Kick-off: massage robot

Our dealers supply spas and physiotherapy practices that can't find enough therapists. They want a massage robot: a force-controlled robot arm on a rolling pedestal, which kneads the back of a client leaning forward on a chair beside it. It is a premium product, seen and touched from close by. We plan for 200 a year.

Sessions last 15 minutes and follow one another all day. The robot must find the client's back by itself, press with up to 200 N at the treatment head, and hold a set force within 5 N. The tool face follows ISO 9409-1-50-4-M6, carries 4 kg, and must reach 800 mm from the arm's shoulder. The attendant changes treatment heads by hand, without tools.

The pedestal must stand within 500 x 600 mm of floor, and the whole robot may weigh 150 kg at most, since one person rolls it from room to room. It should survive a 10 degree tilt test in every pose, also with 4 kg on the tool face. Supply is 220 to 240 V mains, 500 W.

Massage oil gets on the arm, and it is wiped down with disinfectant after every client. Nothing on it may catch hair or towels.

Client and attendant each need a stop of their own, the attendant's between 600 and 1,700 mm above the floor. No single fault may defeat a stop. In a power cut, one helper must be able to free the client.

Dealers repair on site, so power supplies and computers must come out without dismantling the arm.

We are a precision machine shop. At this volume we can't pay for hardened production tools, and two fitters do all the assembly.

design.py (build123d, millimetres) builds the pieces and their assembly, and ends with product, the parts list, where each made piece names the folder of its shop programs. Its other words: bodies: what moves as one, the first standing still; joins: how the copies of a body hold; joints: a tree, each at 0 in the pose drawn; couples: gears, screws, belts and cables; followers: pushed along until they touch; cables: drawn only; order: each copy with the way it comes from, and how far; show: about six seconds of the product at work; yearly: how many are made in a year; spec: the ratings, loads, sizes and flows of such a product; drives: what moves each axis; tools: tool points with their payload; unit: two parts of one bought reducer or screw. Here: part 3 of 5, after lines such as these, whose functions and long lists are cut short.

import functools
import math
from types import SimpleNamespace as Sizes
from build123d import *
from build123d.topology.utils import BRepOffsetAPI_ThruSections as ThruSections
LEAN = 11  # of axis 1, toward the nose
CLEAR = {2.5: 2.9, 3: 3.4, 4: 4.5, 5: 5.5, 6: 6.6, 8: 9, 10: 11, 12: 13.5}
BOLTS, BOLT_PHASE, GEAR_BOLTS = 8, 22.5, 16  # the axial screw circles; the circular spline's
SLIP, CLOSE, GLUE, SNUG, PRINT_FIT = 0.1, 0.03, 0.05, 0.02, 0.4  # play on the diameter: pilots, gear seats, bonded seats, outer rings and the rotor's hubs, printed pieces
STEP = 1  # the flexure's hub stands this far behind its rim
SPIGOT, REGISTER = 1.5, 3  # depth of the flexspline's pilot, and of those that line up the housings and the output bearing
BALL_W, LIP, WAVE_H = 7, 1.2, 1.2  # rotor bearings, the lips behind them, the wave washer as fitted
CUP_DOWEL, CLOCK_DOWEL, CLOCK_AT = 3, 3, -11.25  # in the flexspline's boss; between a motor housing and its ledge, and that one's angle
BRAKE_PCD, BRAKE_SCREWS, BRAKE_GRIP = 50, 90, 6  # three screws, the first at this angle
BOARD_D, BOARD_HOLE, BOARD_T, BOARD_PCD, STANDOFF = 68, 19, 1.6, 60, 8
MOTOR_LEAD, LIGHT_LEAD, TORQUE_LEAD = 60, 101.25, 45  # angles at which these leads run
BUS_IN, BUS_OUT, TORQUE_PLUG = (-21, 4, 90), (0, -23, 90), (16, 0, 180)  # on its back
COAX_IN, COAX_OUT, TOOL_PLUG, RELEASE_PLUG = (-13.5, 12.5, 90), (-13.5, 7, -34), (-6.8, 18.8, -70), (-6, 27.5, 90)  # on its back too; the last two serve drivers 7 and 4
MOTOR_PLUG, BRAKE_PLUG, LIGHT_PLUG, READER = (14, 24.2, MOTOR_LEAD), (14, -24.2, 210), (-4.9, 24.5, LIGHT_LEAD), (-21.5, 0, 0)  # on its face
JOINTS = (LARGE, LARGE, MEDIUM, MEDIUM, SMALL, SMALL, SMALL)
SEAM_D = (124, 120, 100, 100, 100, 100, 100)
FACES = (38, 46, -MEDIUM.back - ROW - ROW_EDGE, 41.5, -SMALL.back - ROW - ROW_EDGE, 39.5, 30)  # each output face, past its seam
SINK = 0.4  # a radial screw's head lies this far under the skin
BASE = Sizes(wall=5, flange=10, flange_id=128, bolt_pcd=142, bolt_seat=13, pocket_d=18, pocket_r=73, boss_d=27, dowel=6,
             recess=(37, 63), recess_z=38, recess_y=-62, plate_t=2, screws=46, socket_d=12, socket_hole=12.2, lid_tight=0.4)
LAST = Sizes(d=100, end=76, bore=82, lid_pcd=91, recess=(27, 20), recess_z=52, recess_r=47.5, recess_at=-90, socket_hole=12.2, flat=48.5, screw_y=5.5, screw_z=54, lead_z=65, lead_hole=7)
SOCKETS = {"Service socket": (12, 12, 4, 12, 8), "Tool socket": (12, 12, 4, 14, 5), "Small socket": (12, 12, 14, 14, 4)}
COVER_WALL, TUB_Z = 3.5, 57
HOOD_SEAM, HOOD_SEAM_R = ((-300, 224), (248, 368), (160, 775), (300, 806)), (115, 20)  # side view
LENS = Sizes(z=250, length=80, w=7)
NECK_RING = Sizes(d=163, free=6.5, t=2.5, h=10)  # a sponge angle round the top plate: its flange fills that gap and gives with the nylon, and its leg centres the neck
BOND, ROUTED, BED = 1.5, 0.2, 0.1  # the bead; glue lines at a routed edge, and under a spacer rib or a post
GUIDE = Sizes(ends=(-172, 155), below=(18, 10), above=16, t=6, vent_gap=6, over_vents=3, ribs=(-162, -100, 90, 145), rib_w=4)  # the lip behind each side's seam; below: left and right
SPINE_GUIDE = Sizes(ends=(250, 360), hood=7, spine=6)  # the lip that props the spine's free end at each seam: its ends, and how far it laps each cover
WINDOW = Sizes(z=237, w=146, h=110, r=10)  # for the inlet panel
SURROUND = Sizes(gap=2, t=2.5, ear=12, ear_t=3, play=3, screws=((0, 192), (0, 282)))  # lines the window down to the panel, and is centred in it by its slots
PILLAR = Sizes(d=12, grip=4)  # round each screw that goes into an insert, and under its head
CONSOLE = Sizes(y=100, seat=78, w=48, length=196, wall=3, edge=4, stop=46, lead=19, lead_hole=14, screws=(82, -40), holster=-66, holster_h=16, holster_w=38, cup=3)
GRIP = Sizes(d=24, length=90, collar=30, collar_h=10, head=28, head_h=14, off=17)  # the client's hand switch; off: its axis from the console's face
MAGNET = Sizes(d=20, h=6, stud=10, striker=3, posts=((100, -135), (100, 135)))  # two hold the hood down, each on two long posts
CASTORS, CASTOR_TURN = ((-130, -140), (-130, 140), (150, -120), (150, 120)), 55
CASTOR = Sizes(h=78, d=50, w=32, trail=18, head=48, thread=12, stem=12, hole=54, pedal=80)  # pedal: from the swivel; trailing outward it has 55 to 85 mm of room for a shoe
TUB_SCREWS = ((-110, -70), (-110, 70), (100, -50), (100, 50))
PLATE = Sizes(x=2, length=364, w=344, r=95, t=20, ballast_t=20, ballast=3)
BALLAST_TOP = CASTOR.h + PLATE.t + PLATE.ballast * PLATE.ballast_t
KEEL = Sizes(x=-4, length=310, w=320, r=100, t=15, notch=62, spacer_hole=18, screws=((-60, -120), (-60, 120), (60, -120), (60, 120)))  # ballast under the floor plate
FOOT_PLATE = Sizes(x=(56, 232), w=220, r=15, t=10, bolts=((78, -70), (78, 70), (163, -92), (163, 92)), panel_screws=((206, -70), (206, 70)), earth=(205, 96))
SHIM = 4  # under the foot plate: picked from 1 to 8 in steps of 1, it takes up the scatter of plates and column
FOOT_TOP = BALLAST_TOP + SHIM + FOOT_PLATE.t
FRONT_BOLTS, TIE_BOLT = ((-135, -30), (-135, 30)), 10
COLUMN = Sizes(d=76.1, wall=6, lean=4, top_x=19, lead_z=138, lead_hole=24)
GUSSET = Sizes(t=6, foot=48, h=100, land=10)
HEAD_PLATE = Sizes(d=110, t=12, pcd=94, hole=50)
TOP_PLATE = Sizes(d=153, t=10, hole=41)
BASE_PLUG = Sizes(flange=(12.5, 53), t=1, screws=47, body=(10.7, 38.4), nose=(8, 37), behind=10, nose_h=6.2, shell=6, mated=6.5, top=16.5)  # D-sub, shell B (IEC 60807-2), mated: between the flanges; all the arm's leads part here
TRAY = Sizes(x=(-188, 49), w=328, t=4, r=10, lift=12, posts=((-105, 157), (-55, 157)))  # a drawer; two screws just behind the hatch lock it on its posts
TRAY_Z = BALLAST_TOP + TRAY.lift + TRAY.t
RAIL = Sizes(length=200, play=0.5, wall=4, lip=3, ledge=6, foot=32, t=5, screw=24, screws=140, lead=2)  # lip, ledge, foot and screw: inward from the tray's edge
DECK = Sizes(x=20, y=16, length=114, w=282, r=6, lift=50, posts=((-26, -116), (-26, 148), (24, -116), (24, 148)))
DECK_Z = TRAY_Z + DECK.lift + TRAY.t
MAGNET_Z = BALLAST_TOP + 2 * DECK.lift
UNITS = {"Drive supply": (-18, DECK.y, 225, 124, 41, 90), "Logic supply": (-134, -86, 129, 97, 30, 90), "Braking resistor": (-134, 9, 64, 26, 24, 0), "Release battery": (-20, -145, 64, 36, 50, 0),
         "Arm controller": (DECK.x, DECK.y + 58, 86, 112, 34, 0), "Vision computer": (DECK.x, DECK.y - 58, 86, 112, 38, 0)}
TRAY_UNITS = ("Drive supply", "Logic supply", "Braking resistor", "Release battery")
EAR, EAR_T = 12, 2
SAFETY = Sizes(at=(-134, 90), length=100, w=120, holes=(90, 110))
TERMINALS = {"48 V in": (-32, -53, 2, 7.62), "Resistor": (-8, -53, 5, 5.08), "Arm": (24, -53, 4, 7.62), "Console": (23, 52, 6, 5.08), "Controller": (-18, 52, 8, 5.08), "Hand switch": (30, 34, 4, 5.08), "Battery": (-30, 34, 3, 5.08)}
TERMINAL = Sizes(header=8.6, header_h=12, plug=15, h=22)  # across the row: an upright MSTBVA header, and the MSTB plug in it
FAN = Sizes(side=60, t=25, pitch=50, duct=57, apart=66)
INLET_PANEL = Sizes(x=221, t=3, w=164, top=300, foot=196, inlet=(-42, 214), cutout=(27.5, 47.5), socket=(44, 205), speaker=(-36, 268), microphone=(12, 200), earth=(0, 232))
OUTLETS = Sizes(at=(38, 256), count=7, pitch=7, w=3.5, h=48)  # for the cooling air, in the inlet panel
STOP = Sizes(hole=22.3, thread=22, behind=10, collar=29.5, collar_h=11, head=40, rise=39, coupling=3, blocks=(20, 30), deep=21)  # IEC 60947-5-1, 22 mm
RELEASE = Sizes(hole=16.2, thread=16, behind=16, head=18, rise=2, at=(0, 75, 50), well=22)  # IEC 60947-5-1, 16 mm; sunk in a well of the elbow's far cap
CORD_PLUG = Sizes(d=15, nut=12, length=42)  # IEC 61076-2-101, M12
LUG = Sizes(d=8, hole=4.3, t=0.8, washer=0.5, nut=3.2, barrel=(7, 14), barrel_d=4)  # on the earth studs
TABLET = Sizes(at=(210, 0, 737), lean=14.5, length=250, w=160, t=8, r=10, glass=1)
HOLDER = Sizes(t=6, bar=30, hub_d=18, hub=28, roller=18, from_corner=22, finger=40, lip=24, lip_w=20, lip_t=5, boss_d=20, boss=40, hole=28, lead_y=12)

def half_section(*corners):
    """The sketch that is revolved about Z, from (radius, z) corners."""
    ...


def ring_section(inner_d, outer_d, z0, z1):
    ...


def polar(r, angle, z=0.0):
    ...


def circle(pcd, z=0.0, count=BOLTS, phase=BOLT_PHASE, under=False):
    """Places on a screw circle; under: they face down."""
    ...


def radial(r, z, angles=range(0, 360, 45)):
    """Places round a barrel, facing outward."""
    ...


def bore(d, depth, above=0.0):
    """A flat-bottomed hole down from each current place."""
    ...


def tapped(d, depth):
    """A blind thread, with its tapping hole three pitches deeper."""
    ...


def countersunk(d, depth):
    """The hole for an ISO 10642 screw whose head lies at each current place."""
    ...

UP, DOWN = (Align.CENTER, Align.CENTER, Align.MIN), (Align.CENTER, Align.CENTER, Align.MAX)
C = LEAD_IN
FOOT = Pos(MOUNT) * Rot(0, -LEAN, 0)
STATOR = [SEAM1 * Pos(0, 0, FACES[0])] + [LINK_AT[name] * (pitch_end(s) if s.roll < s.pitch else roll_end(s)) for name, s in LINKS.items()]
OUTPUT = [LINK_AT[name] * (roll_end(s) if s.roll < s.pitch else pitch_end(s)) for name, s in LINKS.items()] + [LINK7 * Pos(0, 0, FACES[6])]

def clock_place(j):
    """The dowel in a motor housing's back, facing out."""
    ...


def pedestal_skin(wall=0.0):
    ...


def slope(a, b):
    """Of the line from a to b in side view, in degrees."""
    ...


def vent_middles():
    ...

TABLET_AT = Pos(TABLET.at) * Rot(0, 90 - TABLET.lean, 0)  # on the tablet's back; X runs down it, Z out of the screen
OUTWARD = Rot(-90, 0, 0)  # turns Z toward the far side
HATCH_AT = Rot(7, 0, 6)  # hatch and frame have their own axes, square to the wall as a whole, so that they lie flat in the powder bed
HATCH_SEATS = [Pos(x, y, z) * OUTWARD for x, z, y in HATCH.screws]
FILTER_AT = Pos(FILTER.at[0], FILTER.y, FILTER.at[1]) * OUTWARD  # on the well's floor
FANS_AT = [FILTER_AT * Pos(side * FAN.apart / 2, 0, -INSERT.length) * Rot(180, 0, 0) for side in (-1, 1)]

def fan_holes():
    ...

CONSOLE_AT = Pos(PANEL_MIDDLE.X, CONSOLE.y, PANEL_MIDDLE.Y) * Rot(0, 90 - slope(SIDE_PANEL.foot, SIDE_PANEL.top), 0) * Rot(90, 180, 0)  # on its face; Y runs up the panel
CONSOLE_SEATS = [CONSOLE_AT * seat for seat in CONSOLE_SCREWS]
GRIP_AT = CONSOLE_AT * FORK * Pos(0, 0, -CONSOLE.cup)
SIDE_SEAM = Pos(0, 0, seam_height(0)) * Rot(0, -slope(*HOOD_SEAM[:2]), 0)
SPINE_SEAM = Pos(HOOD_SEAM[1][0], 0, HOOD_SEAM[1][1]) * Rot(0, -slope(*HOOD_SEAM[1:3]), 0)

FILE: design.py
@functools.cache
def make_hood_guide(side):
    """Bonded inside the tub's rim on four spacer ribs, the left one notched for the vents. It leans inward with the wall, which leads the hood on; the hood clears it by the bead's thickness."""
    g, here, wall = GUIDE, SIDE_SEAM.inverse(), COVER_WALL + BOND
    (x0, x1), (first, *_, last), below = g.ends, [(here * Pos(x, 0, z)).position.X for x, z in vent_middles()], g.below[side > 0]
    notch = [(first - g.vent_gap, -below), (first - g.vent_gap, -g.over_vents), (last + g.vent_gap, -g.over_vents), (last + g.vent_gap, -below)] * (side < 0)
    with BuildPart() as guide:
        with BuildSketch(Plane.XZ):
            Polygon((x0, -below), *notch, (x1, -below), (x1, g.above), (x0, g.above), align=None)
        extrude(amount=-250 * side)
        add(here * pedestal_skin(wall), mode=Mode.INTERSECT)
        with Locations(*[(x, 125 * side, -1) for x in g.ribs]):
            Box(g.rib_w, 250, below - 2, align=DOWN)
        add(here * pedestal_skin(COVER_WALL + BED), mode=Mode.INTERSECT)
        add(here * pedestal_skin(wall + g.t), mode=Mode.SUBTRACT)
    return guide.part


@functools.cache
def make_spine_guide(side):
    """Bonded inside the hood's edge on a spacer rib; it stops the tub's spine, if that is pushed in."""
    g, here = SPINE_GUIDE, SPINE_SEAM.inverse()
    with BuildPart() as guide:
        with Locations((sum(g.ends) / 2, 50 * side, g.hood)):
            Box(g.ends[1] - g.ends[0], 100, g.hood + g.spine, align=DOWN)
        add(here * pedestal_skin(COVER_WALL + BOND), mode=Mode.INTERSECT)
        with Locations((sum(g.ends) / 2, 50 * side, g.hood / 2)):
            Box(g.ends[1] - g.ends[0] - 4, 100, GUIDE.rib_w)
        add(here * pedestal_skin(COVER_WALL + BED), mode=Mode.INTERSECT)
        add(here * pedestal_skin(COVER_WALL + BOND + GUIDE.t), mode=Mode.SUBTRACT)
    return guide.part


@functools.cache
def make_neck_ring():
    n, inner = NECK_RING, TOP_PLATE.d / 2 + GLUE
    with BuildPart() as ring:  # drawn free
        revolve(half_section((inner, -n.h), (inner + n.t, -n.h, 1), (inner + n.t, -n.free), (n.d / 2, -n.free), (n.d / 2, 0), (inner, 0)), Axis.Z)
    return ring.part


@functools.cache
def make_hood_post(side):
    """Carries a magnet's striker. With its foot on a jig it is slid along until it beds on the sloping wall, so its height doesn't stray with the wall's thickness."""
    with BuildPart() as post:
        with Locations((*MAGNET.posts[side > 0], MAGNET_Z + MAGNET.h + MAGNET.striker)):
            Cylinder(MAGNET.d / 2, 150, align=UP)
        add(pedestal_skin(COVER_WALL + BED), mode=Mode.INTERSECT)
    return post.part


@functools.cache
def make_magnet():
    with BuildPart() as magnet:
        Cylinder(MAGNET.d / 2, MAGNET.h, align=UP)
        Box(MAGNET.d, 17, MAGNET.h, align=UP, mode=Mode.INTERSECT)  # spanner flats
        Cylinder(3, MAGNET.stud, align=DOWN)
    return magnet.part


@functools.cache
def make_inlet_surround():
    """A well, flush with the tub: it shuts the window against fingers."""
    s, w = SURROUND, WINDOW
    with BuildPart() as surround:
        with BuildSketch(Plane(PANEL_AT)):
            with Locations((0, w.z)):
                RectangleRounded(w.w - 2 * s.gap, w.h - 2 * s.gap, w.r - s.gap)
                RectangleRounded(w.w - 2 * (s.gap + s.t), w.h - 2 * (s.gap + s.t), w.r - s.gap - s.t, mode=Mode.SUBTRACT)
        extrude(amount=60)
        with BuildSketch(Plane(PANEL_AT)):
            with Locations(*s.screws):
                RectangleRounded(s.ear, s.ear, 2)
                SlotOverall(CLEAR[3] + s.play, CLEAR[3], rotation=90, mode=Mode.SUBTRACT)
        extrude(amount=s.ear_t)
        add(pedestal_skin(), mode=Mode.INTERSECT)
    return surround.part


# ================================================================ pedestal: frame
def plate_outline():
    with Locations((PLATE.x, 0)):
        RectangleRounded(PLATE.length, PLATE.w, PLATE.r)


def holes(d, places):
    with Locations(*places):
        Circle(d / 2, mode=Mode.SUBTRACT)


@functools.cache
def make_floor_plate():
    with BuildPart() as plate:
        with BuildSketch():
            plate_outline()
            holes(CASTOR.thread, CASTORS)
            holes(TIE_BOLT, FOOT_PLATE.bolts + FRONT_BOLTS)
            holes(8, KEEL.screws)
            holes(6, TUB_SCREWS)
        extrude(amount=PLATE.t)
    return plate.part


RAILS_AT = [Pos(x, 0, BALLAST_TOP) * Rot(0, 0, turn) for x, turn in zip(TRAY.x, (0, 180))]
RAIL_SCREWS = [Pos(RAIL.screw, side * RAIL.screws / 2, RAIL.t - SINK) for side in (-1, 1)]


def rail_holes():
    return [tuple((rail * screw).position)[:2] for rail in RAILS_AT for screw in RAIL_SCREWS]


@functools.cache
def make_ballast():
    with BuildPart() as plate:
        with BuildSketch():
            plate_outline()
            holes(CLEAR[TIE_BOLT], FOOT_PLATE.bolts + FRONT_BOLTS)
            holes(6, TRAY.posts + MAGNET.posts)
            holes(5, rail_holes())
        extrude(amount=PLATE.ballast_t)
    return plate.part


def keel_outline():
    with BuildSketch() as keel:
        with Locations((KEEL.x, 0)):
            RectangleRounded(KEEL.length, KEEL.w, KEEL.r)
        holes(KEEL.notch, CASTORS)
        holes(KEEL.spacer_hole, TUB_SCREWS)
    return keel.sketch


@functools.cache
def make_keel():
    with BuildPart() as keel:
        extrude(keel_outline(), KEEL.t)
        with Locations(*[Pos(x, y, SINK) * Rot(180, 0, 0) for x, y in KEEL.screws]):
            countersunk(8, KEEL.t)
    return keel.part


COLUMN_TOP = FOOT * Pos(COLUMN.top_x, 0, -TOP_PLATE.t - HEAD_PLATE.t)
COLUMN_LENGTH = (COLUMN_TOP.position.Z - FOOT_TOP) / math.cos(math.radians(COLUMN.lean))
COLUMN_AT = Pos(COLUMN_TOP.position) * Rot(0, -COLUMN.lean, 0) * Pos(0, 0, -COLUMN_LENGTH)
BOSS_AT = TABLET_AT * Pos(0, 0, -HOLDER.hub - HOLDER.boss)


def foot_outline():
    with Locations((sum(FOOT_PLATE.x) / 2, 0)):
        RectangleRounded(FOOT_PLATE.x[1] - FOOT_PLATE.x[0], FOOT_PLATE.w, FOOT_PLATE.r)
    holes(CLEAR[TIE_BOLT], FOOT_PLATE.bolts)


@functools.cache
def make_shim():
    with BuildPart() as shim:
        with BuildSketch():
            foot_outline()
        extrude(amount=SHIM)
    return shim.part


@functools.cache
def make_foot_plate():
    with BuildPart() as plate:
        with BuildSketch():
            foot_outline()
            holes(5, FOOT_PLATE.panel_screws)
            holes(4, [FOOT_PLATE.earth])
        extrude(amount=FOOT_PLATE.t)
    return plate.part


@functools.cache
def make_column():
    with BuildPart() as column:
        revolve(ring_section(COLUMN.d - 2 * COLUMN.wall, COLUMN.d, -10, COLUMN_LENGTH + 10), Axis.Z)
        split(bisect_by=Plane(Rot(0, COLUMN.lean, 0)), keep=Keep.TOP)
        split(bisect_by=Plane(Pos(0, 0, COLUMN_LENGTH) * Rot(0, COLUMN.lean - LEAN, 0)), keep=Keep.BOTTOM)
        with Locations(*radial(COLUMN.d / 2, COLUMN.lead_z, [180])):
            bore(COLUMN.lead_hole, 15)
        with Locations(COLUMN_AT.inverse() * BOSS_AT * Pos(0, 0, 20)):
            bore(HOLDER.boss_d, 30)
    return column.part


@functools.cache
def make_grommet():
    r, deep = COLUMN.lead_hole / 2 + 0.4, -COLUMN.wall - 4
    with BuildPart() as grommet:  # drawn free, 3% over its hole
        revolve(half_section((r - 3.5, deep), (r, deep, 1), (r, 0), (r + 3, 0), (r + 3, 2, 0.5), (r - 3.5, 2, 1)), Axis.Z)
    return grommet.part


@functools.cache
def make_gusset(lean):
    with BuildPart() as gusset:
        with BuildSketch():
            slant = GUSSET.h * math.tan(math.radians(lean))
            Polygon((0, 0), (GUSSET.foot, 0), (GUSSET.foot, GUSSET.land), (slant + GUSSET.land, GUSSET.h), (slant, GUSSET.h), align=None)
        extrude(amount=GUSSET.t)
    return gusset.part


def head_plate_holes(x=0.0):
    return [tuple(at.position + (x, 0, 0))[:2] for at in circle(HEAD_PLATE.pcd, 0, 6, 30)]


@functools.cache
def make_head_plate():
    with BuildPart() as plate:
        with BuildSketch():
            Circle(HEAD_PLATE.d / 2)
            holes(HEAD_PLATE.hole, [(0, 0)])
            holes(8, head_plate_holes())
        extrude(amount=HEAD_PLATE.t)
    return plate.part


def base_plug_holes():
    return [(0, side * BASE_PLUG.screws / 2) for side in (-1, 1)]


@functools.cache
def make_base_connector(plug):
    """The socket stands with its flange on z = 0; the plug is drawn mated with it."""
    p = BASE_PLUG
    flange = plug * (p.t + p.mated)
    with BuildPart() as half:
        with BuildSketch(Plane.XY.offset(flange)):
            RectangleRounded(*p.flange, 1)
            holes(CLEAR[3], base_plug_holes())
        extrude(amount=p.t)
        with BuildSketch(Plane.XY.offset(p.top if plug else 0)):
            RectangleRounded(*p.body, 3)
        extrude(amount=flange - p.shell - p.top if plug else -p.behind)
        with BuildSketch():
            RectangleRounded(*[size + plug * SLIP for size in p.nose], 2.5)
        extrude(amount=flange if plug else p.t + p.nose_h, mode=Mode.SUBTRACT if plug else Mode.ADD)
    return half.part


@functools.cache
def make_top_plate():
    with BuildPart() as plate:
        Cylinder(TOP_PLATE.d / 2, TOP_PLATE.t, align=UP)
        with Locations((COLUMN.top_x, 0)):
            Hole(TOP_PLATE.hole / 2)
            with Locations(*base_plug_holes()):
                Hole(3 / 2)
        with Locations(*[(x, y, TOP_PLATE.t - SINK) for x, y in head_plate_holes(COLUMN.top_x)]):
            countersunk(8, TOP_PLATE.t)
        with Locations(*circle(BASE.bolt_pcd, 0, 4, 45)):
            Hole(4)
        with Locations(*circle(BASE.bolt_pcd, 0, 2, 0)):
            Hole(BASE.dowel / 2)
    return plate.part


@functools.cache
def make_tablet_boss():
    with BuildPart() as boss:
        revolve(half_section((0, 0), (HOLDER.boss_d / 2 - 0.1, 0, C), (HOLDER.boss_d / 2 - 0.1, HOLDER.boss, C), (0, HOLDER.boss)), Axis.Z)
        with Locations((0, 0, HOLDER.boss)):
            tapped(8, 16)
    return boss.part


@functools.cache
def make_tub_spacer():
    with BuildPart() as spacer:
        revolve(ring_section(8, 16, 0, CASTOR.h - TUB_Z - COVER_WALL), Axis.Z)
    return spacer.part


@functools.cache
def make_washer(bore_d, d, t):
    with BuildPart() as washer:
        revolve(ring_section(bore_d, d, 0, t), Axis.Z)
    return washer.part


@functools.cache
def make_earth_lug():
    near, far = LUG.barrel
    with BuildPart() as lug:
        with BuildSketch():
            Circle(LUG.d / 2)
            Rectangle(near + 1, LUG.barrel_d - 1, align=(Align.MAX, Align.CENTER))
            Circle(LUG.hole / 2, mode=Mode.SUBTRACT)
        extrude(amount=LUG.t)
        with BuildSketch(Plane.YZ.offset(-far)):
            with Locations((0, LUG.barrel_d / 2 + 0.1)):
                Circle(LUG.barrel_d / 2)
        extrude(amount=far - near)
    return lug.part


@functools.cache
def make_castor_head():
    r = CASTOR.head / 2
    with BuildPart() as head:
        revolve(half_section((0, CASTOR.stem), (6, CASTOR.stem, 1), (6, -7), (r - 5, -7), (r, -13), (r, -21), (6, -21), (6, -24.4), (9, -24.4), (9, -26), (0, -26)), Axis.Z)
        with BuildSketch():
            RegularPolygon(11, 6, major_radius=False)
        extrude(amount=-7)
    return head.part


CASTOR_AXLE = Pos(CASTOR.trail, 0, CASTOR.d / 2 - CASTOR.h) * Rot(90, 0, 0)


@functools.cache
def make_castor_fork():
    r, top, axle, inner = CASTOR.head / 2, -21.2, CASTOR.d / 2 - CASTOR.h, CASTOR.w / 2 + 3
    with BuildPart() as fork:
        with Locations((0, 0, top)):  # pressed crown, open toward the wheel
            Cylinder(r + 1, 13, align=DOWN)
        with Locations((0, 0, top - 3)):
            bore(2 * r - 3, 11)
            Box(40, 2 * inner, 11, align=(Align.MIN, Align.CENTER, Align.MAX), mode=Mode.SUBTRACT)
        for y in (-inner, inner + 2.5):
            with BuildSketch(Plane.XZ.offset(y - 2.5)):
                Polygon((-12, top - 1), (12, top - 1), (CASTOR.trail + 9, axle + 2), (CASTOR.trail + 4, axle - 8), (CASTOR.trail - 6, axle - 7), (-12, top - 13), align=None)
            extrude(amount=2.5)
        with BuildSketch(Plane.XZ):  # brake pedal; it is trodden down for a session, and drawn as part of the fork
            Polygon((r - 2, top - 2), (r + 20, top - 3), (CASTOR.pedal, top - 13), (CASTOR.pedal - 1, top - 16), (r + 19, top - 7), (r - 2, top - 5), align=None)
        extrude(amount=12, both=True)
        with Locations(CASTOR_AXLE):
            Cylinder(4, 2 * inner + 20)
        for side in (1, -1):
            with BuildSketch(Plane(CASTOR_AXLE).offset(side * (inner + 2.5))):
                RegularPolygon(6.5, 6, major_radius=False)
            extrude(amount=side * 5.5)
        with Locations((0, 0, top)):
            bore(12.2, 4)
    return fork.part


@functools.cache
def make_castor_wheel():
    r, w = CASTOR.d / 2, CASTOR.w / 2
    with BuildPart() as wheel:
        revolve(half_section((4.1, -w - 2.8), (8, -w - 2.8), (8, -w), (r, -w), (r, w), (8, w), (8, w + 2.8), (4.1, w + 2.8)), Axis.Z)
        fillet(wheel.edges().filter_by(GeomType.CIRCLE).group_by(SortBy.RADIUS)[-1], 4)
    return wheel.part

# ================================================================ pedestal: electrics
def unit_at(name):
    x, y, _, _, _, turn = UNITS[name]
    return Pos(x, y, TRAY_Z if name in TRAY_UNITS else DECK_Z) * Rot(0, 0, turn)


def ear_holes(name):
    _, _, length, width, _, _ = UNITS[name]
    return [(x * (length + EAR) / 2, y) for x in (-1, 1) for y in ((12 - width / 2, width / 2 - 12) if width > 50 else (0,))]


def unit_holes(*names):
    return [tuple((unit_at(name) * Pos(hole)).position)[:2] for name in names for hole in ear_holes(name)]


def safety_holes(at=(0, 0)):
    return [(at[0] + x * SAFETY.holes[0] / 2, at[1] + y * SAFETY.holes[1] / 2) for x in (-1, 1) for y in (-1, 1)]


@functools.cache
def make_unit(name):
    """A bought box with mounting ears and a ribbed lid."""
    _, _, length, width, height, _ = UNITS[name]
    with BuildPart() as unit:
        with BuildSketch():
            RectangleRounded(length + 2 * EAR, width, 3)
            holes(CLEAR[4], ear_holes(name))
        extrude(amount=EAR_T)
        Box(length, width, height, align=UP)
        with Locations((0, 0, height)):
            with GridLocations(0, 6, 1, max(int(width / 6) - 7, 2)):
                Box(length - 36, 3, 4, mode=Mode.SUBTRACT)
    return unit.part


@functools.cache
def make_tray_rail():
    """The tray's edge runs in its groove, which opens at both ends."""
    r, top = RAIL, TRAY.lift + TRAY.t + RAIL.play
    with BuildPart() as rail:
        with BuildSketch(Plane.XZ):
            Polygon((-r.play - r.wall, 0), (r.foot, 0), (r.foot, r.t), (r.ledge, r.t), (r.ledge, TRAY.lift), (-r.play, TRAY.lift), (-r.play, top), (r.lip, top), (r.lip, top + r.wall),
                    (-r.play - r.wall, top + r.wall), align=None)
        extrude(amount=r.length / 2, both=True)
        with BuildSketch(Plane.YZ.offset(-r.play)):
            for end, inner in ((side * r.length / 2, side * (r.length / 2 - 4 * r.lead)) for side in (-1, 1)):
                Polygon(*[(end, TRAY.lift - r.lead), (end, top + r.lead), (inner, top), (inner, TRAY.lift)][::1 if end > 0 else -1], align=None)
        extrude(amount=r.ledge + r.play, mode=Mode.SUBTRACT)
        with Locations(*RAIL_SCREWS):
            countersunk(5, r.t)
    return rail.part


@functools.cache
def make_tray():
    with BuildPart() as tray:
        with BuildSketch():
            with Locations((sum(TRAY.x) / 2, 0)):
                RectangleRounded(TRAY.x[1] - TRAY.x[0], TRAY.w, TRAY.r)
            for d, places in tray_holes():
                holes(d, places)
        extrude(amount=TRAY.t)
    return tray.part


def tray_holes():
    return ((CLEAR[6], TRAY.posts + DECK.posts), (4, unit_holes(*TRAY_UNITS)), (3, safety_holes(SAFETY.at)))


@functools.cache
def make_deck():
    with BuildPart() as deck:
        with BuildSketch():
            with Locations((DECK.x, DECK.y)):
                RectangleRounded(DECK.length, DECK.w, DECK.r)
            holes(CLEAR[6], DECK.posts)
            holes(4, unit_holes("Arm controller", "Vision computer"))
        extrude(amount=TRAY.t)
    return deck.part


@functools.cache
def make_post(length):  # M6, male and female
    with BuildPart() as post:
        with BuildSketch():
            RegularPolygon(5, 6, major_radius=False)
        extrude(amount=length)
        Cylinder(3, 10, align=DOWN)
        with Locations((0, 0, length)):
            bore(6, 10)
    return post.part


@functools.cache
def make_safety_board():
    with BuildPart() as board:
        with BuildSketch():
            RectangleRounded(SAFETY.length, SAFETY.w, 2)
            holes(3.2, safety_holes())
        extrude(amount=BOARD_T)
    return board.part


@functools.cache
def make_terminal(poles, pitch):
    """A pluggable terminal block that stands upright on its board."""
    with BuildPart() as block:
        Box(poles * pitch, TERMINAL.header, TERMINAL.header_h, align=UP)
        with Locations((0, 0, TERMINAL.header_h)):
            Box(poles * pitch, TERMINAL.plug, TERMINAL.h - TERMINAL.header_h, align=UP)
        with Locations((0, 3, TERMINAL.h)):
            with GridLocations(pitch, 0, poles, 1):
                bore(1.6, 3)
    return block.part


@functools.cache
def make_fan():
    with BuildPart() as fan:  # frame and impeller as one
        with BuildSketch():
            RectangleRounded(FAN.side, FAN.side, 4)
            holes(FAN.duct, [(0, 0)])
            holes(4.3, fan_holes())
        extrude(amount=FAN.t)
        Cylinder(15.5, FAN.t - 3, align=UP)
        with PolarLocations(22, 3):
            Box(15, 3, 3, align=UP)
        with Locations((0, 0, FAN.t / 2)):
            with PolarLocations(21, 7):
                Box(13, 18, 1, rotation=(50, 0, 0))
    return fan.part


PANEL_AT = Pos(INLET_PANEL.x, 0, 0) * Rot(90, 90, 0)  # the inlet panel's outer face: X is the product's Y, Y its Z


def panel_cuts():
    p = INLET_PANEL
    grille = [p.speaker] + [tuple(Vector(p.speaker) + polar(9, angle))[:2] for angle in range(0, 360, 60)]
    return ((LAST.socket_hole, [p.socket]), (6, [p.microphone]), (5, grille), (CLEAR[4], [p.earth]), (3, [*[(p.inlet[0] + x, p.inlet[1]) for x in (-20, 20)], *SURROUND.screws]))


def outlet_slots(mode):
    with Locations(OUTLETS.at):
        with GridLocations(OUTLETS.pitch, 0, OUTLETS.count, 1):
            SlotOverall(OUTLETS.h, OUTLETS.w, rotation=90, mode=mode)


@functools.cache
def make_inlet_panel():
    p, foot = INLET_PANEL, FOOT_TOP
    with BuildPart() as panel:
        with BuildSketch(Plane.XZ) as section:
            Polygon((p.foot, foot), (p.x, foot), (p.x, p.top), (p.x - p.t, p.top), (p.x - p.t, foot + p.t), (p.foot, foot + p.t), align=None)
            for corner, radius in (((p.x, foot, 0), 2 * p.t), ((p.x - p.t, foot + p.t, 0), p.t)):
                fillet(section.vertices().sort_by_distance(corner)[0], radius)
        extrude(amount=p.w / 2, both=True)
        with BuildSketch(Plane(PANEL_AT)):
            for d, places in panel_cuts():
                with Locations(*places):
                    Circle(d / 2)
            with Locations(p.inlet):
                RectangleRounded(*p.cutout, 1)  # IEC 60320 C14 with switch and fuse
            outlet_slots(Mode.ADD)
        extrude(amount=-p.t, mode=Mode.SUBTRACT)
        with Locations(*[(x, y, foot + p.t) for x, y in FOOT_PLATE.panel_screws]):
            bore(CLEAR[5], p.t)
    return panel.part


@functools.cache
def make_mains_inlet():
    with BuildPart() as inlet:
        with BuildSketch():
            RectangleRounded(31, 51.5, 2)
            SlotOverall(50, 12)
            holes(CLEAR[3], [(-20, 0), (20, 0)])
        extrude(amount=3)
        with BuildSketch():
            RectangleRounded(27.2, 47.2, 2)
        extrude(amount=-28)
        with Locations((0, -13.5, 3)):
            Box(24, 16, 17, align=DOWN, mode=Mode.SUBTRACT)
        with Locations((0, 14, 3)):
            Box(19, 12, 4, align=UP)
    return inlet.part


@functools.cache
def make_stop_button():
    s = STOP
    with BuildPart() as button:
        revolve(half_section((0, -s.behind), (s.thread / 2, -s.behind), (s.thread / 2, 0), (s.collar / 2, 0), (s.collar / 2, s.collar_h, 1), (9, s.collar_h), (9, 20),
                             (s.head / 2, 20, 1), (s.head / 2, s.rise, 6), (0, s.rise)), Axis.Z)
    return button.part


@functools.cache
def make_stop_contacts():
    with BuildPart() as contacts:
        with BuildSketch(Plane.XY.offset(-STOP.behind)):
            RectangleRounded(STOP.collar, STOP.collar, 2)
        extrude(amount=-STOP.coupling)
        with Locations((0, 0, -STOP.deep)):
            Box(*STOP.blocks, STOP.deep - STOP.behind - STOP.coupling, align=UP)
    return contacts.part


def socket_nose():
    """Where the thread on the hand switch's socket begins and ends."""
    out = SOCKETS["Small socket"][2]
    return 0.45 * out, out


@functools.cache
def make_cord_plug():
    (start, end), r, p = socket_nose(), SOCKETS["Small socket"][0] / 2, CORD_PLUG
    with BuildPart() as plug:
        revolve(half_section((r, start), (p.d / 2, start, C), (p.d / 2, start + p.nut), (r + C, start + p.nut), (r - 1, start + p.length, 1), (0, start + p.length), (0, end), (r, end)), Axis.Z)
    return plug.part


@functools.cache
def make_hand_switch():
    g = GRIP
    with BuildPart() as switch:
        revolve(half_section((0, -g.length), (g.d / 2, -g.length, 5), (g.d / 2, 0), (g.collar / 2, 0), (g.collar / 2, g.collar_h, 1), (g.head / 4, g.collar_h), (g.head / 4, g.collar_h + 4),
                             (g.head / 2, g.collar_h + 4, 1), (g.head / 2, g.collar_h + g.head_h, 4), (0, g.collar_h + g.head_h)), Axis.Z)
    return switch.part


@functools.cache
def make_release_button():
    b = RELEASE
    with BuildPart() as button:
        revolve(half_section((0, -b.behind), (b.thread / 2, -b.behind, C), (b.thread / 2, 0), (b.head / 2, 0), (b.head / 2, b.rise, C), (b.head / 3, b.rise), (b.head / 3, b.rise - C), (0, b.rise - C)), Axis.Z)
    return button.part


@functools.cache
def make_disc(d, height):  # loudspeaker, microphone, striker
    with BuildPart() as disc:
        revolve(half_section((0, 0), (d / 2, 0), (d / 2, 0.4 * height), (0.3 * d, height), (0, height)), Axis.Z)
    return disc.part


@functools.cache
def make_light_bar():
    with BuildPart() as bar:
        Box(5, 24, 2, align=UP)
    return bar.part


@functools.cache
def make_tablet():
    with BuildPart() as tablet:
        with BuildSketch():
            RectangleRounded(TABLET.length, TABLET.w, TABLET.r)
        extrude(amount=TABLET.t - TABLET.glass)
        fillet(tablet.edges().group_by(Axis.Z)[0], 2.5)
    return tablet.part


@functools.cache
def make_screen():
    with BuildPart() as screen:
        with BuildSketch(Plane.XY.offset(TABLET.t)):
            RectangleRounded(TABLET.length - 3, TABLET.w - 3, TABLET.r - 1.5)
        extrude(amount=-TABLET.glass)
    return screen.part


DIAGONAL = -math.degrees(math.atan2(TABLET.w, TABLET.length))


def claw():
    """Two fingers, each with a post and an oval lip; the tablet's lower corner stands out between them."""
    x, y, r = TABLET.length / 2, -TABLET.w / 2, HOLDER.roller / 2
    posts = (Vector(x + r, y + HOLDER.from_corner), Vector(x - HOLDER.from_corner, y - r))
    roots = [post - polar(HOLDER.finger, DIAGONAL) for post in posts]
    with BuildSketch() as fingers:
        for start, end in (*zip(roots, posts), roots):
            SlotCenterPoint((start + end) / 2, end, HOLDER.lip_w)
    extrude(fingers.sketch, -HOLDER.t)
    with Locations(*posts):
        Cylinder(r, TABLET.t, align=UP)
    with BuildSketch(Plane.XY.offset(TABLET.t)) as lips:
        for post in posts:
            SlotCenterPoint(post - polar(HOLDER.lip / 2, DIAGONAL), post, HOLDER.lip_w)
    extrude(lips.sketch, HOLDER.lip_t)


@functools.cache
def make_holder():
    with BuildPart() as holder:
        with BuildSketch():
            SlotCenterPoint(polar(20, DIAGONAL), polar(100, DIAGONAL), HOLDER.bar)
        extrude(amount=-HOLDER.t)
        claw()
        Cylinder(HOLDER.hub_d / 2, HOLDER.hub, align=DOWN)
        with Locations((0, 0, -SINK)):
            countersunk(8, HOLDER.hub)
    return holder.part


@functools.cache
def make_holder_slide():  # drawn at the lower corner, and fitted at the upper
    with BuildPart() as slide:
        with BuildSketch(Plane.XY.offset(-HOLDER.t - 3)):
            SlotCenterPoint(polar(77, DIAGONAL), polar(100, DIAGONAL), HOLDER.bar + 6)
        extrude(amount=HOLDER.t + 3)
        claw()
        with BuildSketch():
            SlotCenterPoint(polar(30, DIAGONAL), polar(60, DIAGONAL), HOLDER.bar)
        extrude(amount=-HOLDER.t, mode=Mode.SUBTRACT)
    return slide.part


# ================================================================ where each copy stands, and the order in which they go together
PLACES, BODIES, JOINS, ORDER = {}, {"pedestal": []}, [], []
LINK_BODIES = ["pedestal"] + [f"link {k}" for k in range(1, 8)]
LINK_NAMES = {"shoulder": "Shoulder", "upper_root": "Upper arm root", "upper_end": "Upper arm end", "fore_root": "Forearm root", "fore_end": "Forearm end", "wrist": "Wrist"}
SCREW_KINDS = {"Screw": "ISO4762", "Sunk screw": "ISO10642", "Button screw": "ISO7380", "Set screw": "ISO4026"}
FLIP = Rot(180, 0, 0)


def xyz(vector):
    return [round(v, 4) for v in vector]


def z_of(place):
    return Plane(place).z_dir


def copies(piece, body, *places):
    """Notes copies of a piece, and gives their names."""
    known = PLACES.setdefault(piece, [])
    names = [f"{piece}-{len(known) + k + 1}" for k in range(len(places))]
    known += places
    BODIES.setdefault(body, []).extend(names)
    return names


def put(names, frame, travel):
    """A step of the order: from the frame's +Z, or from its -Z if the travel is negative."""
    return {"put": names, "from": xyz(z_of(frame) * math.copysign(1, travel)), "travel": abs(travel)}


def fit(steps, piece, body, place, travel, *joins, way=None):
    """One copy in a step of its own; joins: (other copy, how)."""
    names = copies(piece, body, place)
    steps.append(put(names, way or place, travel) if steps else {"put": names})
    JOINS.extend([names[0], other, how] for other, how in joins)
    return names[0]


def screws(steps, kind, d, length, body, frame, places, room=30):
    """Screws that go in one way share a step."""
    places = [frame * place for place in places]
    names = copies(f"{kind} M{d}x{length}", body, *places)
    if all(z_of(place).dot(z_of(places[0])) > 0.999 for place in places):
        steps.append(put(names, places[0], length + room))
    else:
        steps.extend(put([name], place, length + room) for name, place in zip(names, places))


def group(steps, name, inner, frame, travel):
    steps += [{"group": name, "steps": inner}, put([f"@{name}"], frame, travel)]


def on_board(j, spot, back):
    x, y, way = spot
    return Pos(x, y, j.board_back if back else j.board_face) * Rot(0, 0, way) * Rot(180 * back, 0, 0)


def build_cartridge(k):
    """The steps that build cartridge k on the bench, and the copies that drive."""
    j, fixed, out, rotor, at, turned = JOINTS[k], LINK_BODIES[k], LINK_BODIES[k + 1], f"rotor {k + 1}", STATOR[k], OUTPUT[k]
    size, steps, motor, far = j.size, [], [], 130

    # The gear goes together in its maker's order: the flexspline, still round, drops into the circular spline.
    fit(steps, f"Gear housing {size}", fixed, at, 0)
    fit(steps, f"Circular spline {size}", fixed, at, far)
    screws(steps, "Screw", j.small, j.gear_screw, fixed, at, circle(j.gear_pcd, j.gear_foot + j.gear_w, GEAR_BOLTS, 0))
    rings = copies(f"Roller outer ring {size}", fixed, at) + copies(f"Roller inner ring {size}", out, turned)
    inner = [{"put": rings}]
    cup = fit(inner, f"Flexspline {size}", out, turned, -far)
    for place in circle(j.cup_pcd, j.ring_foot + SPIGOT - 4, j.cup_dowels):
        fit(inner, f"Dowel {CUP_DOWEL}x8", out, turned * place, -40, (rings[1], "press"))
    screws(inner, "Screw", j.big, j.cup_screw, out, turned, circle(j.cup_pcd, j.ring_foot + SPIGOT - j.boss_h, phase=0, under=True))
    tube = fit(inner, f"Cable tube {size}", out, turned, -far, (rings[1], "glue"))
    group(steps, f"output {k + 1}", inner, at, far)

    housing = fit(motor, f"Motor housing {size}", fixed, at, 0)
    stator = fit(motor, f"Stator {size}", fixed, at, far, (housing, "glue"))  # its leads' contacts pass the back wall singly, and click into their plug

    def bearing(z, travel):
        """The outer ring slides in its seat, so that the press works on the inner ring alone."""
        rings = copies(f"Inner ring {j.bearing}", rotor, at * Pos(0, 0, z)) + copies(f"Outer ring {j.bearing}", fixed, at * Pos(0, 0, z))
        motor.append(put(rings, at, travel))
        return rings[0]

    rear, inner = bearing(j.rear_shoulder - BALL_W, -30), []
    shaft = fit(inner, f"Rotor shaft {size}", rotor, at, 0, (rear, "press"))  # the inner ring is backed through the open seat
    magnets = fit(inner, f"Magnet ring {size}", rotor, at, far, (shaft, "glue"))
    fit(inner, f"Tube bush {j.tube}", rotor, at * Pos(0, 0, j.shaft_end), -20, (shaft, "press"))
    group(motor, f"rotor {k + 1}", inner, at, far)
    JOINS.append([bearing(j.front_shoulder, far), shaft, "press"])  # the shaft is backed at its rear end
    fit(motor, f"Wave washer {j.seat}", fixed, at * Pos(0, 0, j.front_lip - WAVE_H), far)
    fit(motor, f"End shield {size}", fixed, at, far, (steps[0]["put"][0], "glue"))  # retaining compound centres it in the gear housing, and keeps the grease in
    generator = fit(motor, f"Wave generator {size}", rotor, at, far, (shaft, "glue"))  # the flat drives it, retaining compound holds it along the shaft
    fit(motor, f"Shaft seal {j.tube}", rotor, at * Pos(0, 0, j.shaft_top), far, (generator, "press"))
    # Then the wave generator enters the flexspline's mouth from behind, turned slowly by the shaft's rear end; an even drag over a whole turn shows that the mesh is centred.
    group(steps, f"motor {k + 1}", motor, at, -far)
    screws(steps, "Screw", j.small, j.tie_screw, fixed, at, circle(j.tie_pcd, j.ring_top))
    inner = []
    flexure = fit(inner, f"Torque flexure {size}", out, turned, 0)
    for place in circle((j.hub_d + j.rim_id) / 2, -STEP, 4, 0):
        fit(inner, "Strain gauge", out, turned * place, 20, (flexure, "glue"))
    for angle in (TORQUE_LEAD, TORQUE_LEAD + 180):
        fit(inner, f"Gauge amplifier {size}", out, turned * Rot(0, 0, angle - 15), 30, (flexure, "glue"))
    group(steps, f"torque sensor {k + 1}", inner, at, far)  # cured in the oven, and calibrated over torque and temperature
    screws(steps, "Screw", j.big, j.hub_screw, out, turned, circle(j.hub_pcd, -STEP))

    brake = copies(f"Brake body {size}", fixed, at) + copies(f"Brake disc {size}", rotor, at)
    steps.append(put(brake, at, -60))
    JOINS.append([brake[1], shaft, "glue"])
    screws(steps, "Screw", 3, 12, fixed, at, circle(BRAKE_PCD, j.back - BRAKE_GRIP, 3, BRAKE_SCREWS, under=True))
    fit(steps, f"Motor encoder ring {j.journal}", rotor, at * Pos(0, 0, j.shaft_end), -30, (shaft, "glue"))
    fit(steps, f"Output encoder ring {j.tube}", out, turned, -30, (tube, "glue"))
    steps.append(put(copies("Standoff", fixed, *[at * place for place in circle(BOARD_PCD, j.brake_back, 3, 0, under=True)]), at, -30))
    inner = []
    board = fit(inner, "Driver board", fixed, at * Pos(0, 0, j.board_face) * FLIP, 0)
    for piece, spot, back in (("Bus plug", BUS_IN, True), ("Bus plug", BUS_OUT, True), ("Signal plug", TORQUE_PLUG, True), ("Signal plug", RELEASE_PLUG, True),
                              ("Coax plug", COAX_IN, True), ("Coax plug", COAX_OUT, True), ("Tool plug", TOOL_PLUG, True), ("Signal plug", LIGHT_PLUG, False),
                              ("Motor plug", MOTOR_PLUG, False), ("Signal plug", BRAKE_PLUG, False), ("Encoder reader", READER, False)):
        fit(inner, piece, fixed, at * on_board(j, spot, back), 20, (board, "solder"))
    fit(inner, "Cable funnel", fixed, at * Pos(0, 0, j.board_back), -20, (board, "press"))
    group(steps, f"driver {k + 1}", inner, at, -40)
    screws(steps, "Button screw", 3, 6, fixed, at, circle(BOARD_PCD, j.board_back, 3, 0, under=True))
    if k not in (2, 4):  # the others sit on a ledge
        fit(steps, f"Dowel {CLOCK_DOWEL}x8", fixed, at * clock_place(j) * Pos(0, 0, -4), 40, (housing, "press"))
    return steps, Sizes(stator=stator, magnets=magnets, generator=generator, cup=cup)


def build_joint(k, steps, behind, seat=None):
    """Cartridge k and its light ring go into the link behind it together, the ring's lead laid in its notch and plugged; seat: that link's radial screws, where it has them."""
    j, body, at = JOINTS[k], LINK_BODIES[k], STATOR[k]
    inner, drive = build_cartridge(k)
    light, seam, d = [], at * Pos(0, 0, -FACES[k]), SEAM_D[k]
    ring = fit(light, f"Light ring {d}", body, seam, 0)
    JOINS.append([ring, behind, "glue"])  # bedded in silicone sealant, which peels off when a cartridge is changed
    fit(light, f"LED strip {d}", body, seam, 15, (ring, "glue"))
    fit(light, f"Face seal {d}", body, seam, 15, (ring, "glue"))
    steps += [{"group": f"cartridge {k + 1}", "steps": inner}, {"group": f"light {k + 1}", "steps": light}, put([f"@cartridge {k + 1}", f"@light {k + 1}"], at, 130)]
    if seat:
        screws(steps, "Sunk screw", j.big, j.radial_screw, body, *seat)
    else:
        screws(steps, "Screw", j.big, j.band_screw, body, at, circle(j.band_pcd, j.back - j.stator_ledge, under=True), room=70)
    return drive


def on_flexure(k, piece, place, travel):
    """A spool or link goes onto cartridge k's flexure, clocked by its dowel."""
    j, body, at, inner = JOINTS[k], LINK_BODIES[k + 1], OUTPUT[k], []
    name = fit(inner, piece, body, place, 0)
    fit(inner, f"Dowel {j.dowel}x10", body, at * Pos(j.rim_pcd / 2, 0, -4), -60, (name, "press"))
    group(ORDER, f"{piece.lower()} with dowel", inner, at, travel)
    screws(ORDER, "Screw", j.big, j.rim_screw, body, at, circle(j.rim_pcd, j.ledge), room=50)
    return name


STUD_AT = PANEL_AT * Pos(*INLET_PANEL.earth, -INLET_PANEL.t) * FLIP
# the earth lugs: from the inlet, to the frame, and on the frame
LUGS_AT = [STUD_AT * Pos(0, 0, LUG.washer), STUD_AT * Pos(0, 0, LUG.washer + LUG.t + LUG.nut) * Rot(0, 0, 180), Pos(*FOOT_PLATE.earth, FOOT_TOP + LUG.washer)]


def build_frame():
    ground, steps = Location(), []
    fit(steps, "Floor plate", "pedestal", Pos(0, 0, CASTOR.h), 0)
    fit(steps, "Keel", "pedestal", Pos(0, 0, CASTOR.h - KEEL.t), -30)
    screws(steps, "Sunk screw", 8, 25, "pedestal", ground, [Pos(x, y, CASTOR.h - KEEL.t + SINK) * FLIP for x, y in KEEL.screws], room=10)
    for k in range(PLATE.ballast):
        fit(steps, "Ballast plate", "pedestal", Pos(0, 0, CASTOR.h + PLATE.t + k * PLATE.ballast_t), 50)
    fit(steps, "Shim plate", "pedestal", Pos(0, 0, BALLAST_TOP), 50)
    weld, top = [], FOOT_TOP
    foot = fit(weld, "Foot plate", "pedestal", Pos(0, 0, BALLAST_TOP + SHIM), 0)
    column = fit(weld, "Column", "pedestal", COLUMN_AT, 50, (foot, "weld"))  # MIG fillets throughout
    lean = math.radians(COLUMN.lean)
    fit(weld, "Front gusset", "pedestal", Pos(COLUMN_AT.position.X - COLUMN.d / 2 / math.cos(lean), -GUSSET.t / 2, top) * Rot(90, 180, 0), 30, (foot, "weld"), (column, "weld"))
    for side in (1, -1):
        place = COLUMN_AT * Pos(-side * GUSSET.t / 2, side * COLUMN.d / 2, GUSSET.t / 2 * math.tan(lean)) * Rot(90, 90 * side, 0)
        fit(weld, "Side gusset", "pedestal", place, 60, (foot, "weld"), (column, "weld"), way=Rot(-90 * side, 0, 0))
    fit(weld, "Head plate", "pedestal", COLUMN_TOP, 30, (column, "weld"))
    fit(weld, "Tablet boss", "pedestal", BOSS_AT, 40, (column, "weld"))
    group(steps, "column", weld, ground, 50)
    fit(steps, "Grommet", "pedestal", COLUMN_AT * radial(COLUMN.d / 2, COLUMN.lead_z, [180])[0], 30, (column, "press"))
    screws(steps, "Screw", TIE_BOLT, 90, "pedestal", ground, [Pos(x, y, top) for x, y in FOOT_PLATE.bolts])
    screws(steps, "Screw", TIE_BOLT, 70, "pedestal", ground, [Pos(x, y, BALLAST_TOP) for x, y in FRONT_BOLTS])

    inner, p = [], INLET_PANEL
    panel = fit(inner, "Inlet panel", "pedestal", ground, 0)
    fit(inner, "Mains inlet", "pedestal", PANEL_AT * Pos(p.inlet), 50)
    screws(inner, "Button screw", 3, 6, "pedestal", PANEL_AT * Pos(p.inlet), [Pos(x, 0, 3) for x in (-20, 20)])
    fit(inner, "Small socket", "pedestal", PANEL_AT * Pos(p.socket), 60)
    fit(inner, "Small socket nut", "pedestal", PANEL_AT * Pos(*p.socket, -p.t) * FLIP, 30)
    for piece, spot in (("Loudspeaker", p.speaker), ("Microphone", p.microphone)):
        fit(inner, piece, "pedestal", PANEL_AT * Pos(*spot, -p.t) * FLIP, 30, (panel, "glue"))
    screws(inner, "Button screw", 4, 12, "pedestal", PANEL_AT, [Pos(p.earth)])  # earth stud
    fit(inner, "Lock washer", "pedestal", STUD_AT, 30)
    for lug in LUGS_AT[:2]:  # each lug has a nut of its own
        fit(inner, "Earth lug", "pedestal", lug, 30)
        fit(inner, "Nut M4", "pedestal", lug * Pos(0, 0, LUG.t), 30)
    group(steps, "inlet panel", inner, PANEL_AT, 100)
    screws(steps, "Screw", 5, 12, "pedestal", ground, [Pos(x, y, top + p.t) for x, y in FOOT_PLATE.panel_screws], room=10)
    fit(steps, "Lock washer", "pedestal", Pos(*FOOT_PLATE.earth, top), 20)
    fit(steps, "Earth lug", "pedestal", LUGS_AT[2], 20)
    screws(steps, "Screw", 4, 10, "pedestal", LUGS_AT[2], [Pos(0, 0, LUG.t)], room=10)
    return steps


def terminal_piece(poles, pitch):
    return f"Terminal {poles}" if pitch < 6 else "Power terminal" if poles == 2 else "Arm terminal"


def build_tray():
    ground, steps = Location(), []
    fit(steps, "Tray", "pedestal", Pos(0, 0, TRAY_Z - TRAY.t), 0)
    steps.append(put(copies("Long post", "pedestal", *[Pos(x, y, TRAY_Z) for x, y in DECK.posts]), ground, 30))
    steps.append(put(copies("Nut M6", "pedestal", *[Pos(x, y, TRAY_Z - TRAY.t) * FLIP for x, y in DECK.posts]), ground, -30))
    steps.append(put(copies("Standoff", "pedestal", *[Pos(x, y, TRAY_Z) for x, y in safety_holes(SAFETY.at)]), ground, 30))
    inner, place = [], Pos(*SAFETY.at, TRAY_Z + STANDOFF)
    board = fit(inner, "Safety board", "pedestal", place, 0)
    for x, y, poles, pitch in TERMINALS.values():
        fit(inner, terminal_piece(poles, pitch), "pedestal", place * Pos(x, y, BOARD_T), 20, (board, "solder"))
    group(steps, "safety board", inner, ground, 30)
    screws(steps, "Button screw", 3, 6, "pedestal", place, [Pos(x, y, BOARD_T) for x, y in safety_holes()], room=10)
    for name in TRAY_UNITS:
        mount_unit(steps, name)
    inner = []
    fit(inner, "Deck", "pedestal", Pos(0, 0, DECK_Z - TRAY.t), 0)
    for name in ("Arm controller", "Vision computer"):
        mount_unit(inner, name)
    group(steps, "deck", inner, ground, 30)
    screws(steps, "Screw", 6, 10, "pedestal", ground, [Pos(x, y, DECK_Z) for x, y in DECK.posts])
    return steps


def inserts(steps, piece, places):
    names = copies("Insert M4", "pedestal", *places)
    steps.append(put(names, places[0], 40))
    JOINS.extend([name, piece, "press"] for name in names)


def build_hatch():
    steps = []
    hatch = fit(steps, "Service hatch", "pedestal", HATCH_AT, 0)
    inserts(steps, hatch, [place * Pos(hole) for place in FANS_AT for hole in fan_holes()])
    for place in FANS_AT:
        fit(steps, "Fan", "pedestal", place, 30)
        screws(steps, "Screw", 4, 30, "pedestal", place, [Pos(x, y, FAN.t) for x, y in fan_holes()], room=10)
    fit(steps, "Filter mat", "pedestal", FILTER_AT, 30, (hatch, "press"))
    group(ORDER, "hatch", steps, OUTWARD, 90)
    screws(ORDER, "Button screw", 4, 10, "pedestal", Location(), [seat * Pos(0, 0, PILLAR.grip) for seat in HATCH_SEATS])


def build_console():
    steps, stop = [], CONSOLE_AT * Pos(0, CONSOLE.stop)
    console = fit(steps, "Stop console", "pedestal", CONSOLE_AT, 0)
    fit(steps, "Stop button", "pedestal", stop, 30)
    fit(steps, "Button nut", "pedestal", stop * Pos(0, 0, -CONSOLE.wall) * FLIP, 50)
    fit(steps, "Stop contacts", "pedestal", stop, -40)  # its coupling latches on the button's end
    group(ORDER, "console", steps, CONSOLE_AT, 50)
    screws(ORDER, "Button screw", 4, 10, "pedestal", Location(), [seat * Pos(0, 0, PILLAR.grip) for seat in CONSOLE_SEATS])
    switch = copies("Hand switch", "pedestal", GRIP_AT)
    ORDER.append({"put": switch, "path": [xyz(z_of(GRIP_AT) * (CONSOLE.cup + 1)), xyz(z_of(CONSOLE_AT) * 50)]})
    JOINS.append([switch[0], console, "rests"])
    fit(ORDER, "Hand switch plug", "pedestal", PANEL_AT * Pos(INLET_PANEL.socket), 50)


def mount_unit(steps, name):
    fit(steps, name, "pedestal", unit_at(name), 30)
    screws(steps, "Screw", 4, 6, "pedestal", unit_at(name), [Pos(x, y, EAR_T) for x, y in ear_holes(name)], room=10)


CASTORS_AT = [Pos(x, y, CASTOR.h) * Rot(0, 0, CASTOR_TURN) for x, y in CASTORS]
LIFT_OFF = Rot(0, 88 - slope(*HOOD_SEAM[1:3]), 0)  # the covers part along the spine's seam
BASE_PLUG_AT = FOOT * Pos(COLUMN.top_x, 0, 0)
LIGHT_BAR_AT = Pos(-228, 0, LENS.z) * Rot(0, 112, 0)


def build_pedestal():
    ground = Location()
    ORDER.extend(build_frame())
    for x, y in TUB_SCREWS:
        fit(ORDER, "Tub spacer", "pedestal", Pos(x, y, TUB_Z + COVER_WALL), -60)
    inner, frame = [], []
    tub = fit(inner, "Tub", "pedestal", ground, 0)
    rim = fit(frame, "Hatch frame", "pedestal", HATCH_AT, 0, (tub, "glue"))
    inserts(frame, rim, HATCH_SEATS)
    inner += [{"group": "hatch frame", "steps": frame}, {"put": ["@hatch frame"], "path": [[0, -100, 0], [0, 0, 700]]}]
    group(ORDER, "tub", inner, LIFT_OFF, -800)
    ORDER.append(put(copies("Large washer", "pedestal", *[Pos(x, y, TUB_Z) * FLIP for x, y in TUB_SCREWS]), ground, -30))
    screws(ORDER, "Button screw", 6, 30, "pedestal", ground, [Pos(x, y, TUB_Z - 1.6) * FLIP for x, y in TUB_SCREWS], room=10)
    fit(ORDER, "Inlet surround", "pedestal", ground, 60, way=PANEL_AT)
    screws(ORDER, "Button screw", 3, 6, "pedestal", PANEL_AT, [Pos(x, y, SURROUND.ear_t) for x, y in SURROUND.screws], room=50)
    for k, place in enumerate(CASTORS_AT):  # each is screwed in by its fork, with its brake on
        ORDER.append(put(copies("Castor head", "pedestal", place) + copies("Castor fork", f"fork {k + 1}", place) + copies("Castor wheel", f"wheel {k + 1}", place * CASTOR_AXLE), ground, -60))
    for rail in RAILS_AT:
        fit(ORDER, "Tray rail", "pedestal", rail, 30)
        screws(ORDER, "Sunk screw", 5, 16, "pedestal", rail, RAIL_SCREWS)
    ORDER.append(put(copies("Short post", "pedestal", *[Pos(x, y, BALLAST_TOP) for x, y in TRAY.posts]), ground, 30))
    for level in (BALLAST_TOP, BALLAST_TOP + DECK.lift):
        ORDER.append(put(copies("Long post", "pedestal", *[Pos(x, y, level) for x, y in MAGNET.posts]), ground, 30))
    magnets = copies("Magnet", "pedestal", *[Pos(x, y, MAGNET_Z) for x, y in MAGNET.posts])
    ORDER.append(put(magnets, ground, 20))
    for piece, side in (("Left hood guide", -1), ("Right hood guide", 1)):
        guide = copies(piece, "pedestal", SIDE_SEAM)
        ORDER.append({"put": guide, "path": [[3, -6 * side, 0], [6, -14 * side, 14], [0, 0, 600]]})
        JOINS.append([guide[0], tub, "glue"])
    group(ORDER, "tray", build_tray(), OUTWARD, 420)  # through the hatch, as in service: supplies and computers are changed with hood and arm in place
    screws(ORDER, "Screw", 6, 10, "pedestal", ground, [Pos(x, y, TRAY_Z) for x, y in TRAY.posts], room=10)

    inner = []
    hood = fit(inner, "Hood", "pedestal", ground, 0)
    for piece, way in (("Left spine guide", OUTWARD), ("Right spine guide", Rot(90, 0, 0))):
        fit(inner, piece, "pedestal", SPINE_SEAM, 20, (hood, "glue"), way=way)
    for piece, way in (("Left neck panel", OUTWARD), ("Right neck panel", Rot(90, 0, 0)), ("Front neck panel", Rot(0, 90, 0)), ("Lens", Rot(0, 90, 0))):
        last = fit(inner, piece, "pedestal", ground, 30, (hood, "glue"), way=way)
        if piece == "Right neck panel":
            inserts(inner, last, CONSOLE_SEATS)
    fit(inner, "Light bar", "pedestal", LIGHT_BAR_AT, 20, (last, "glue"))
    for piece, (x, y), magnet in zip(("Left hood post", "Right hood post"), MAGNET.posts, magnets):
        post = fit(inner, piece, "pedestal", ground, -140, (hood, "glue"))
        fit(inner, "Striker", "pedestal", Pos(x, y, MAGNET_Z + MAGNET.h), -20, (post, "glue"), (magnet, "magnet"))
    group(ORDER, "hood", inner, LIFT_OFF, 700)
    inner, place = [], FOOT * Pos(0, 0, -TOP_PLATE.t)
    plate = fit(inner, "Top plate", "pedestal", place, 0)
    for at in circle(BASE.bolt_pcd, -TOP_PLATE.t, 2, 0):
        fit(inner, "Dowel 6x16", "pedestal", FOOT * at, 30, (plate, "press"))
    fit(inner, "Neck ring", "pedestal", FOOT, -20, (plate, "glue"))
    group(ORDER, "top plate", inner, FOOT, 40)
    screws(ORDER, "Sunk screw", 8, 20, "pedestal", FOOT, [Pos(x, y, -SINK) for x, y in head_plate_holes(COLUMN.top_x)])
    fit(ORDER, "Base socket", "pedestal", BASE_PLUG_AT, 30)
    ORDER.append(put(copies("Jack post", "pedestal", *[BASE_PLUG_AT * Pos(*hole, BASE_PLUG.t) for hole in base_plug_holes()]), FOOT, 30))
    fit(ORDER, "Base plug", "pedestal", BASE_PLUG_AT, 30)
    screws(ORDER, "Button screw", 3, 6, "pedestal", BASE_PLUG_AT, [Pos(*hole, 2 * BASE_PLUG.t + BASE_PLUG.mated) for hole in base_plug_holes()])
    build_hatch()
    build_console()
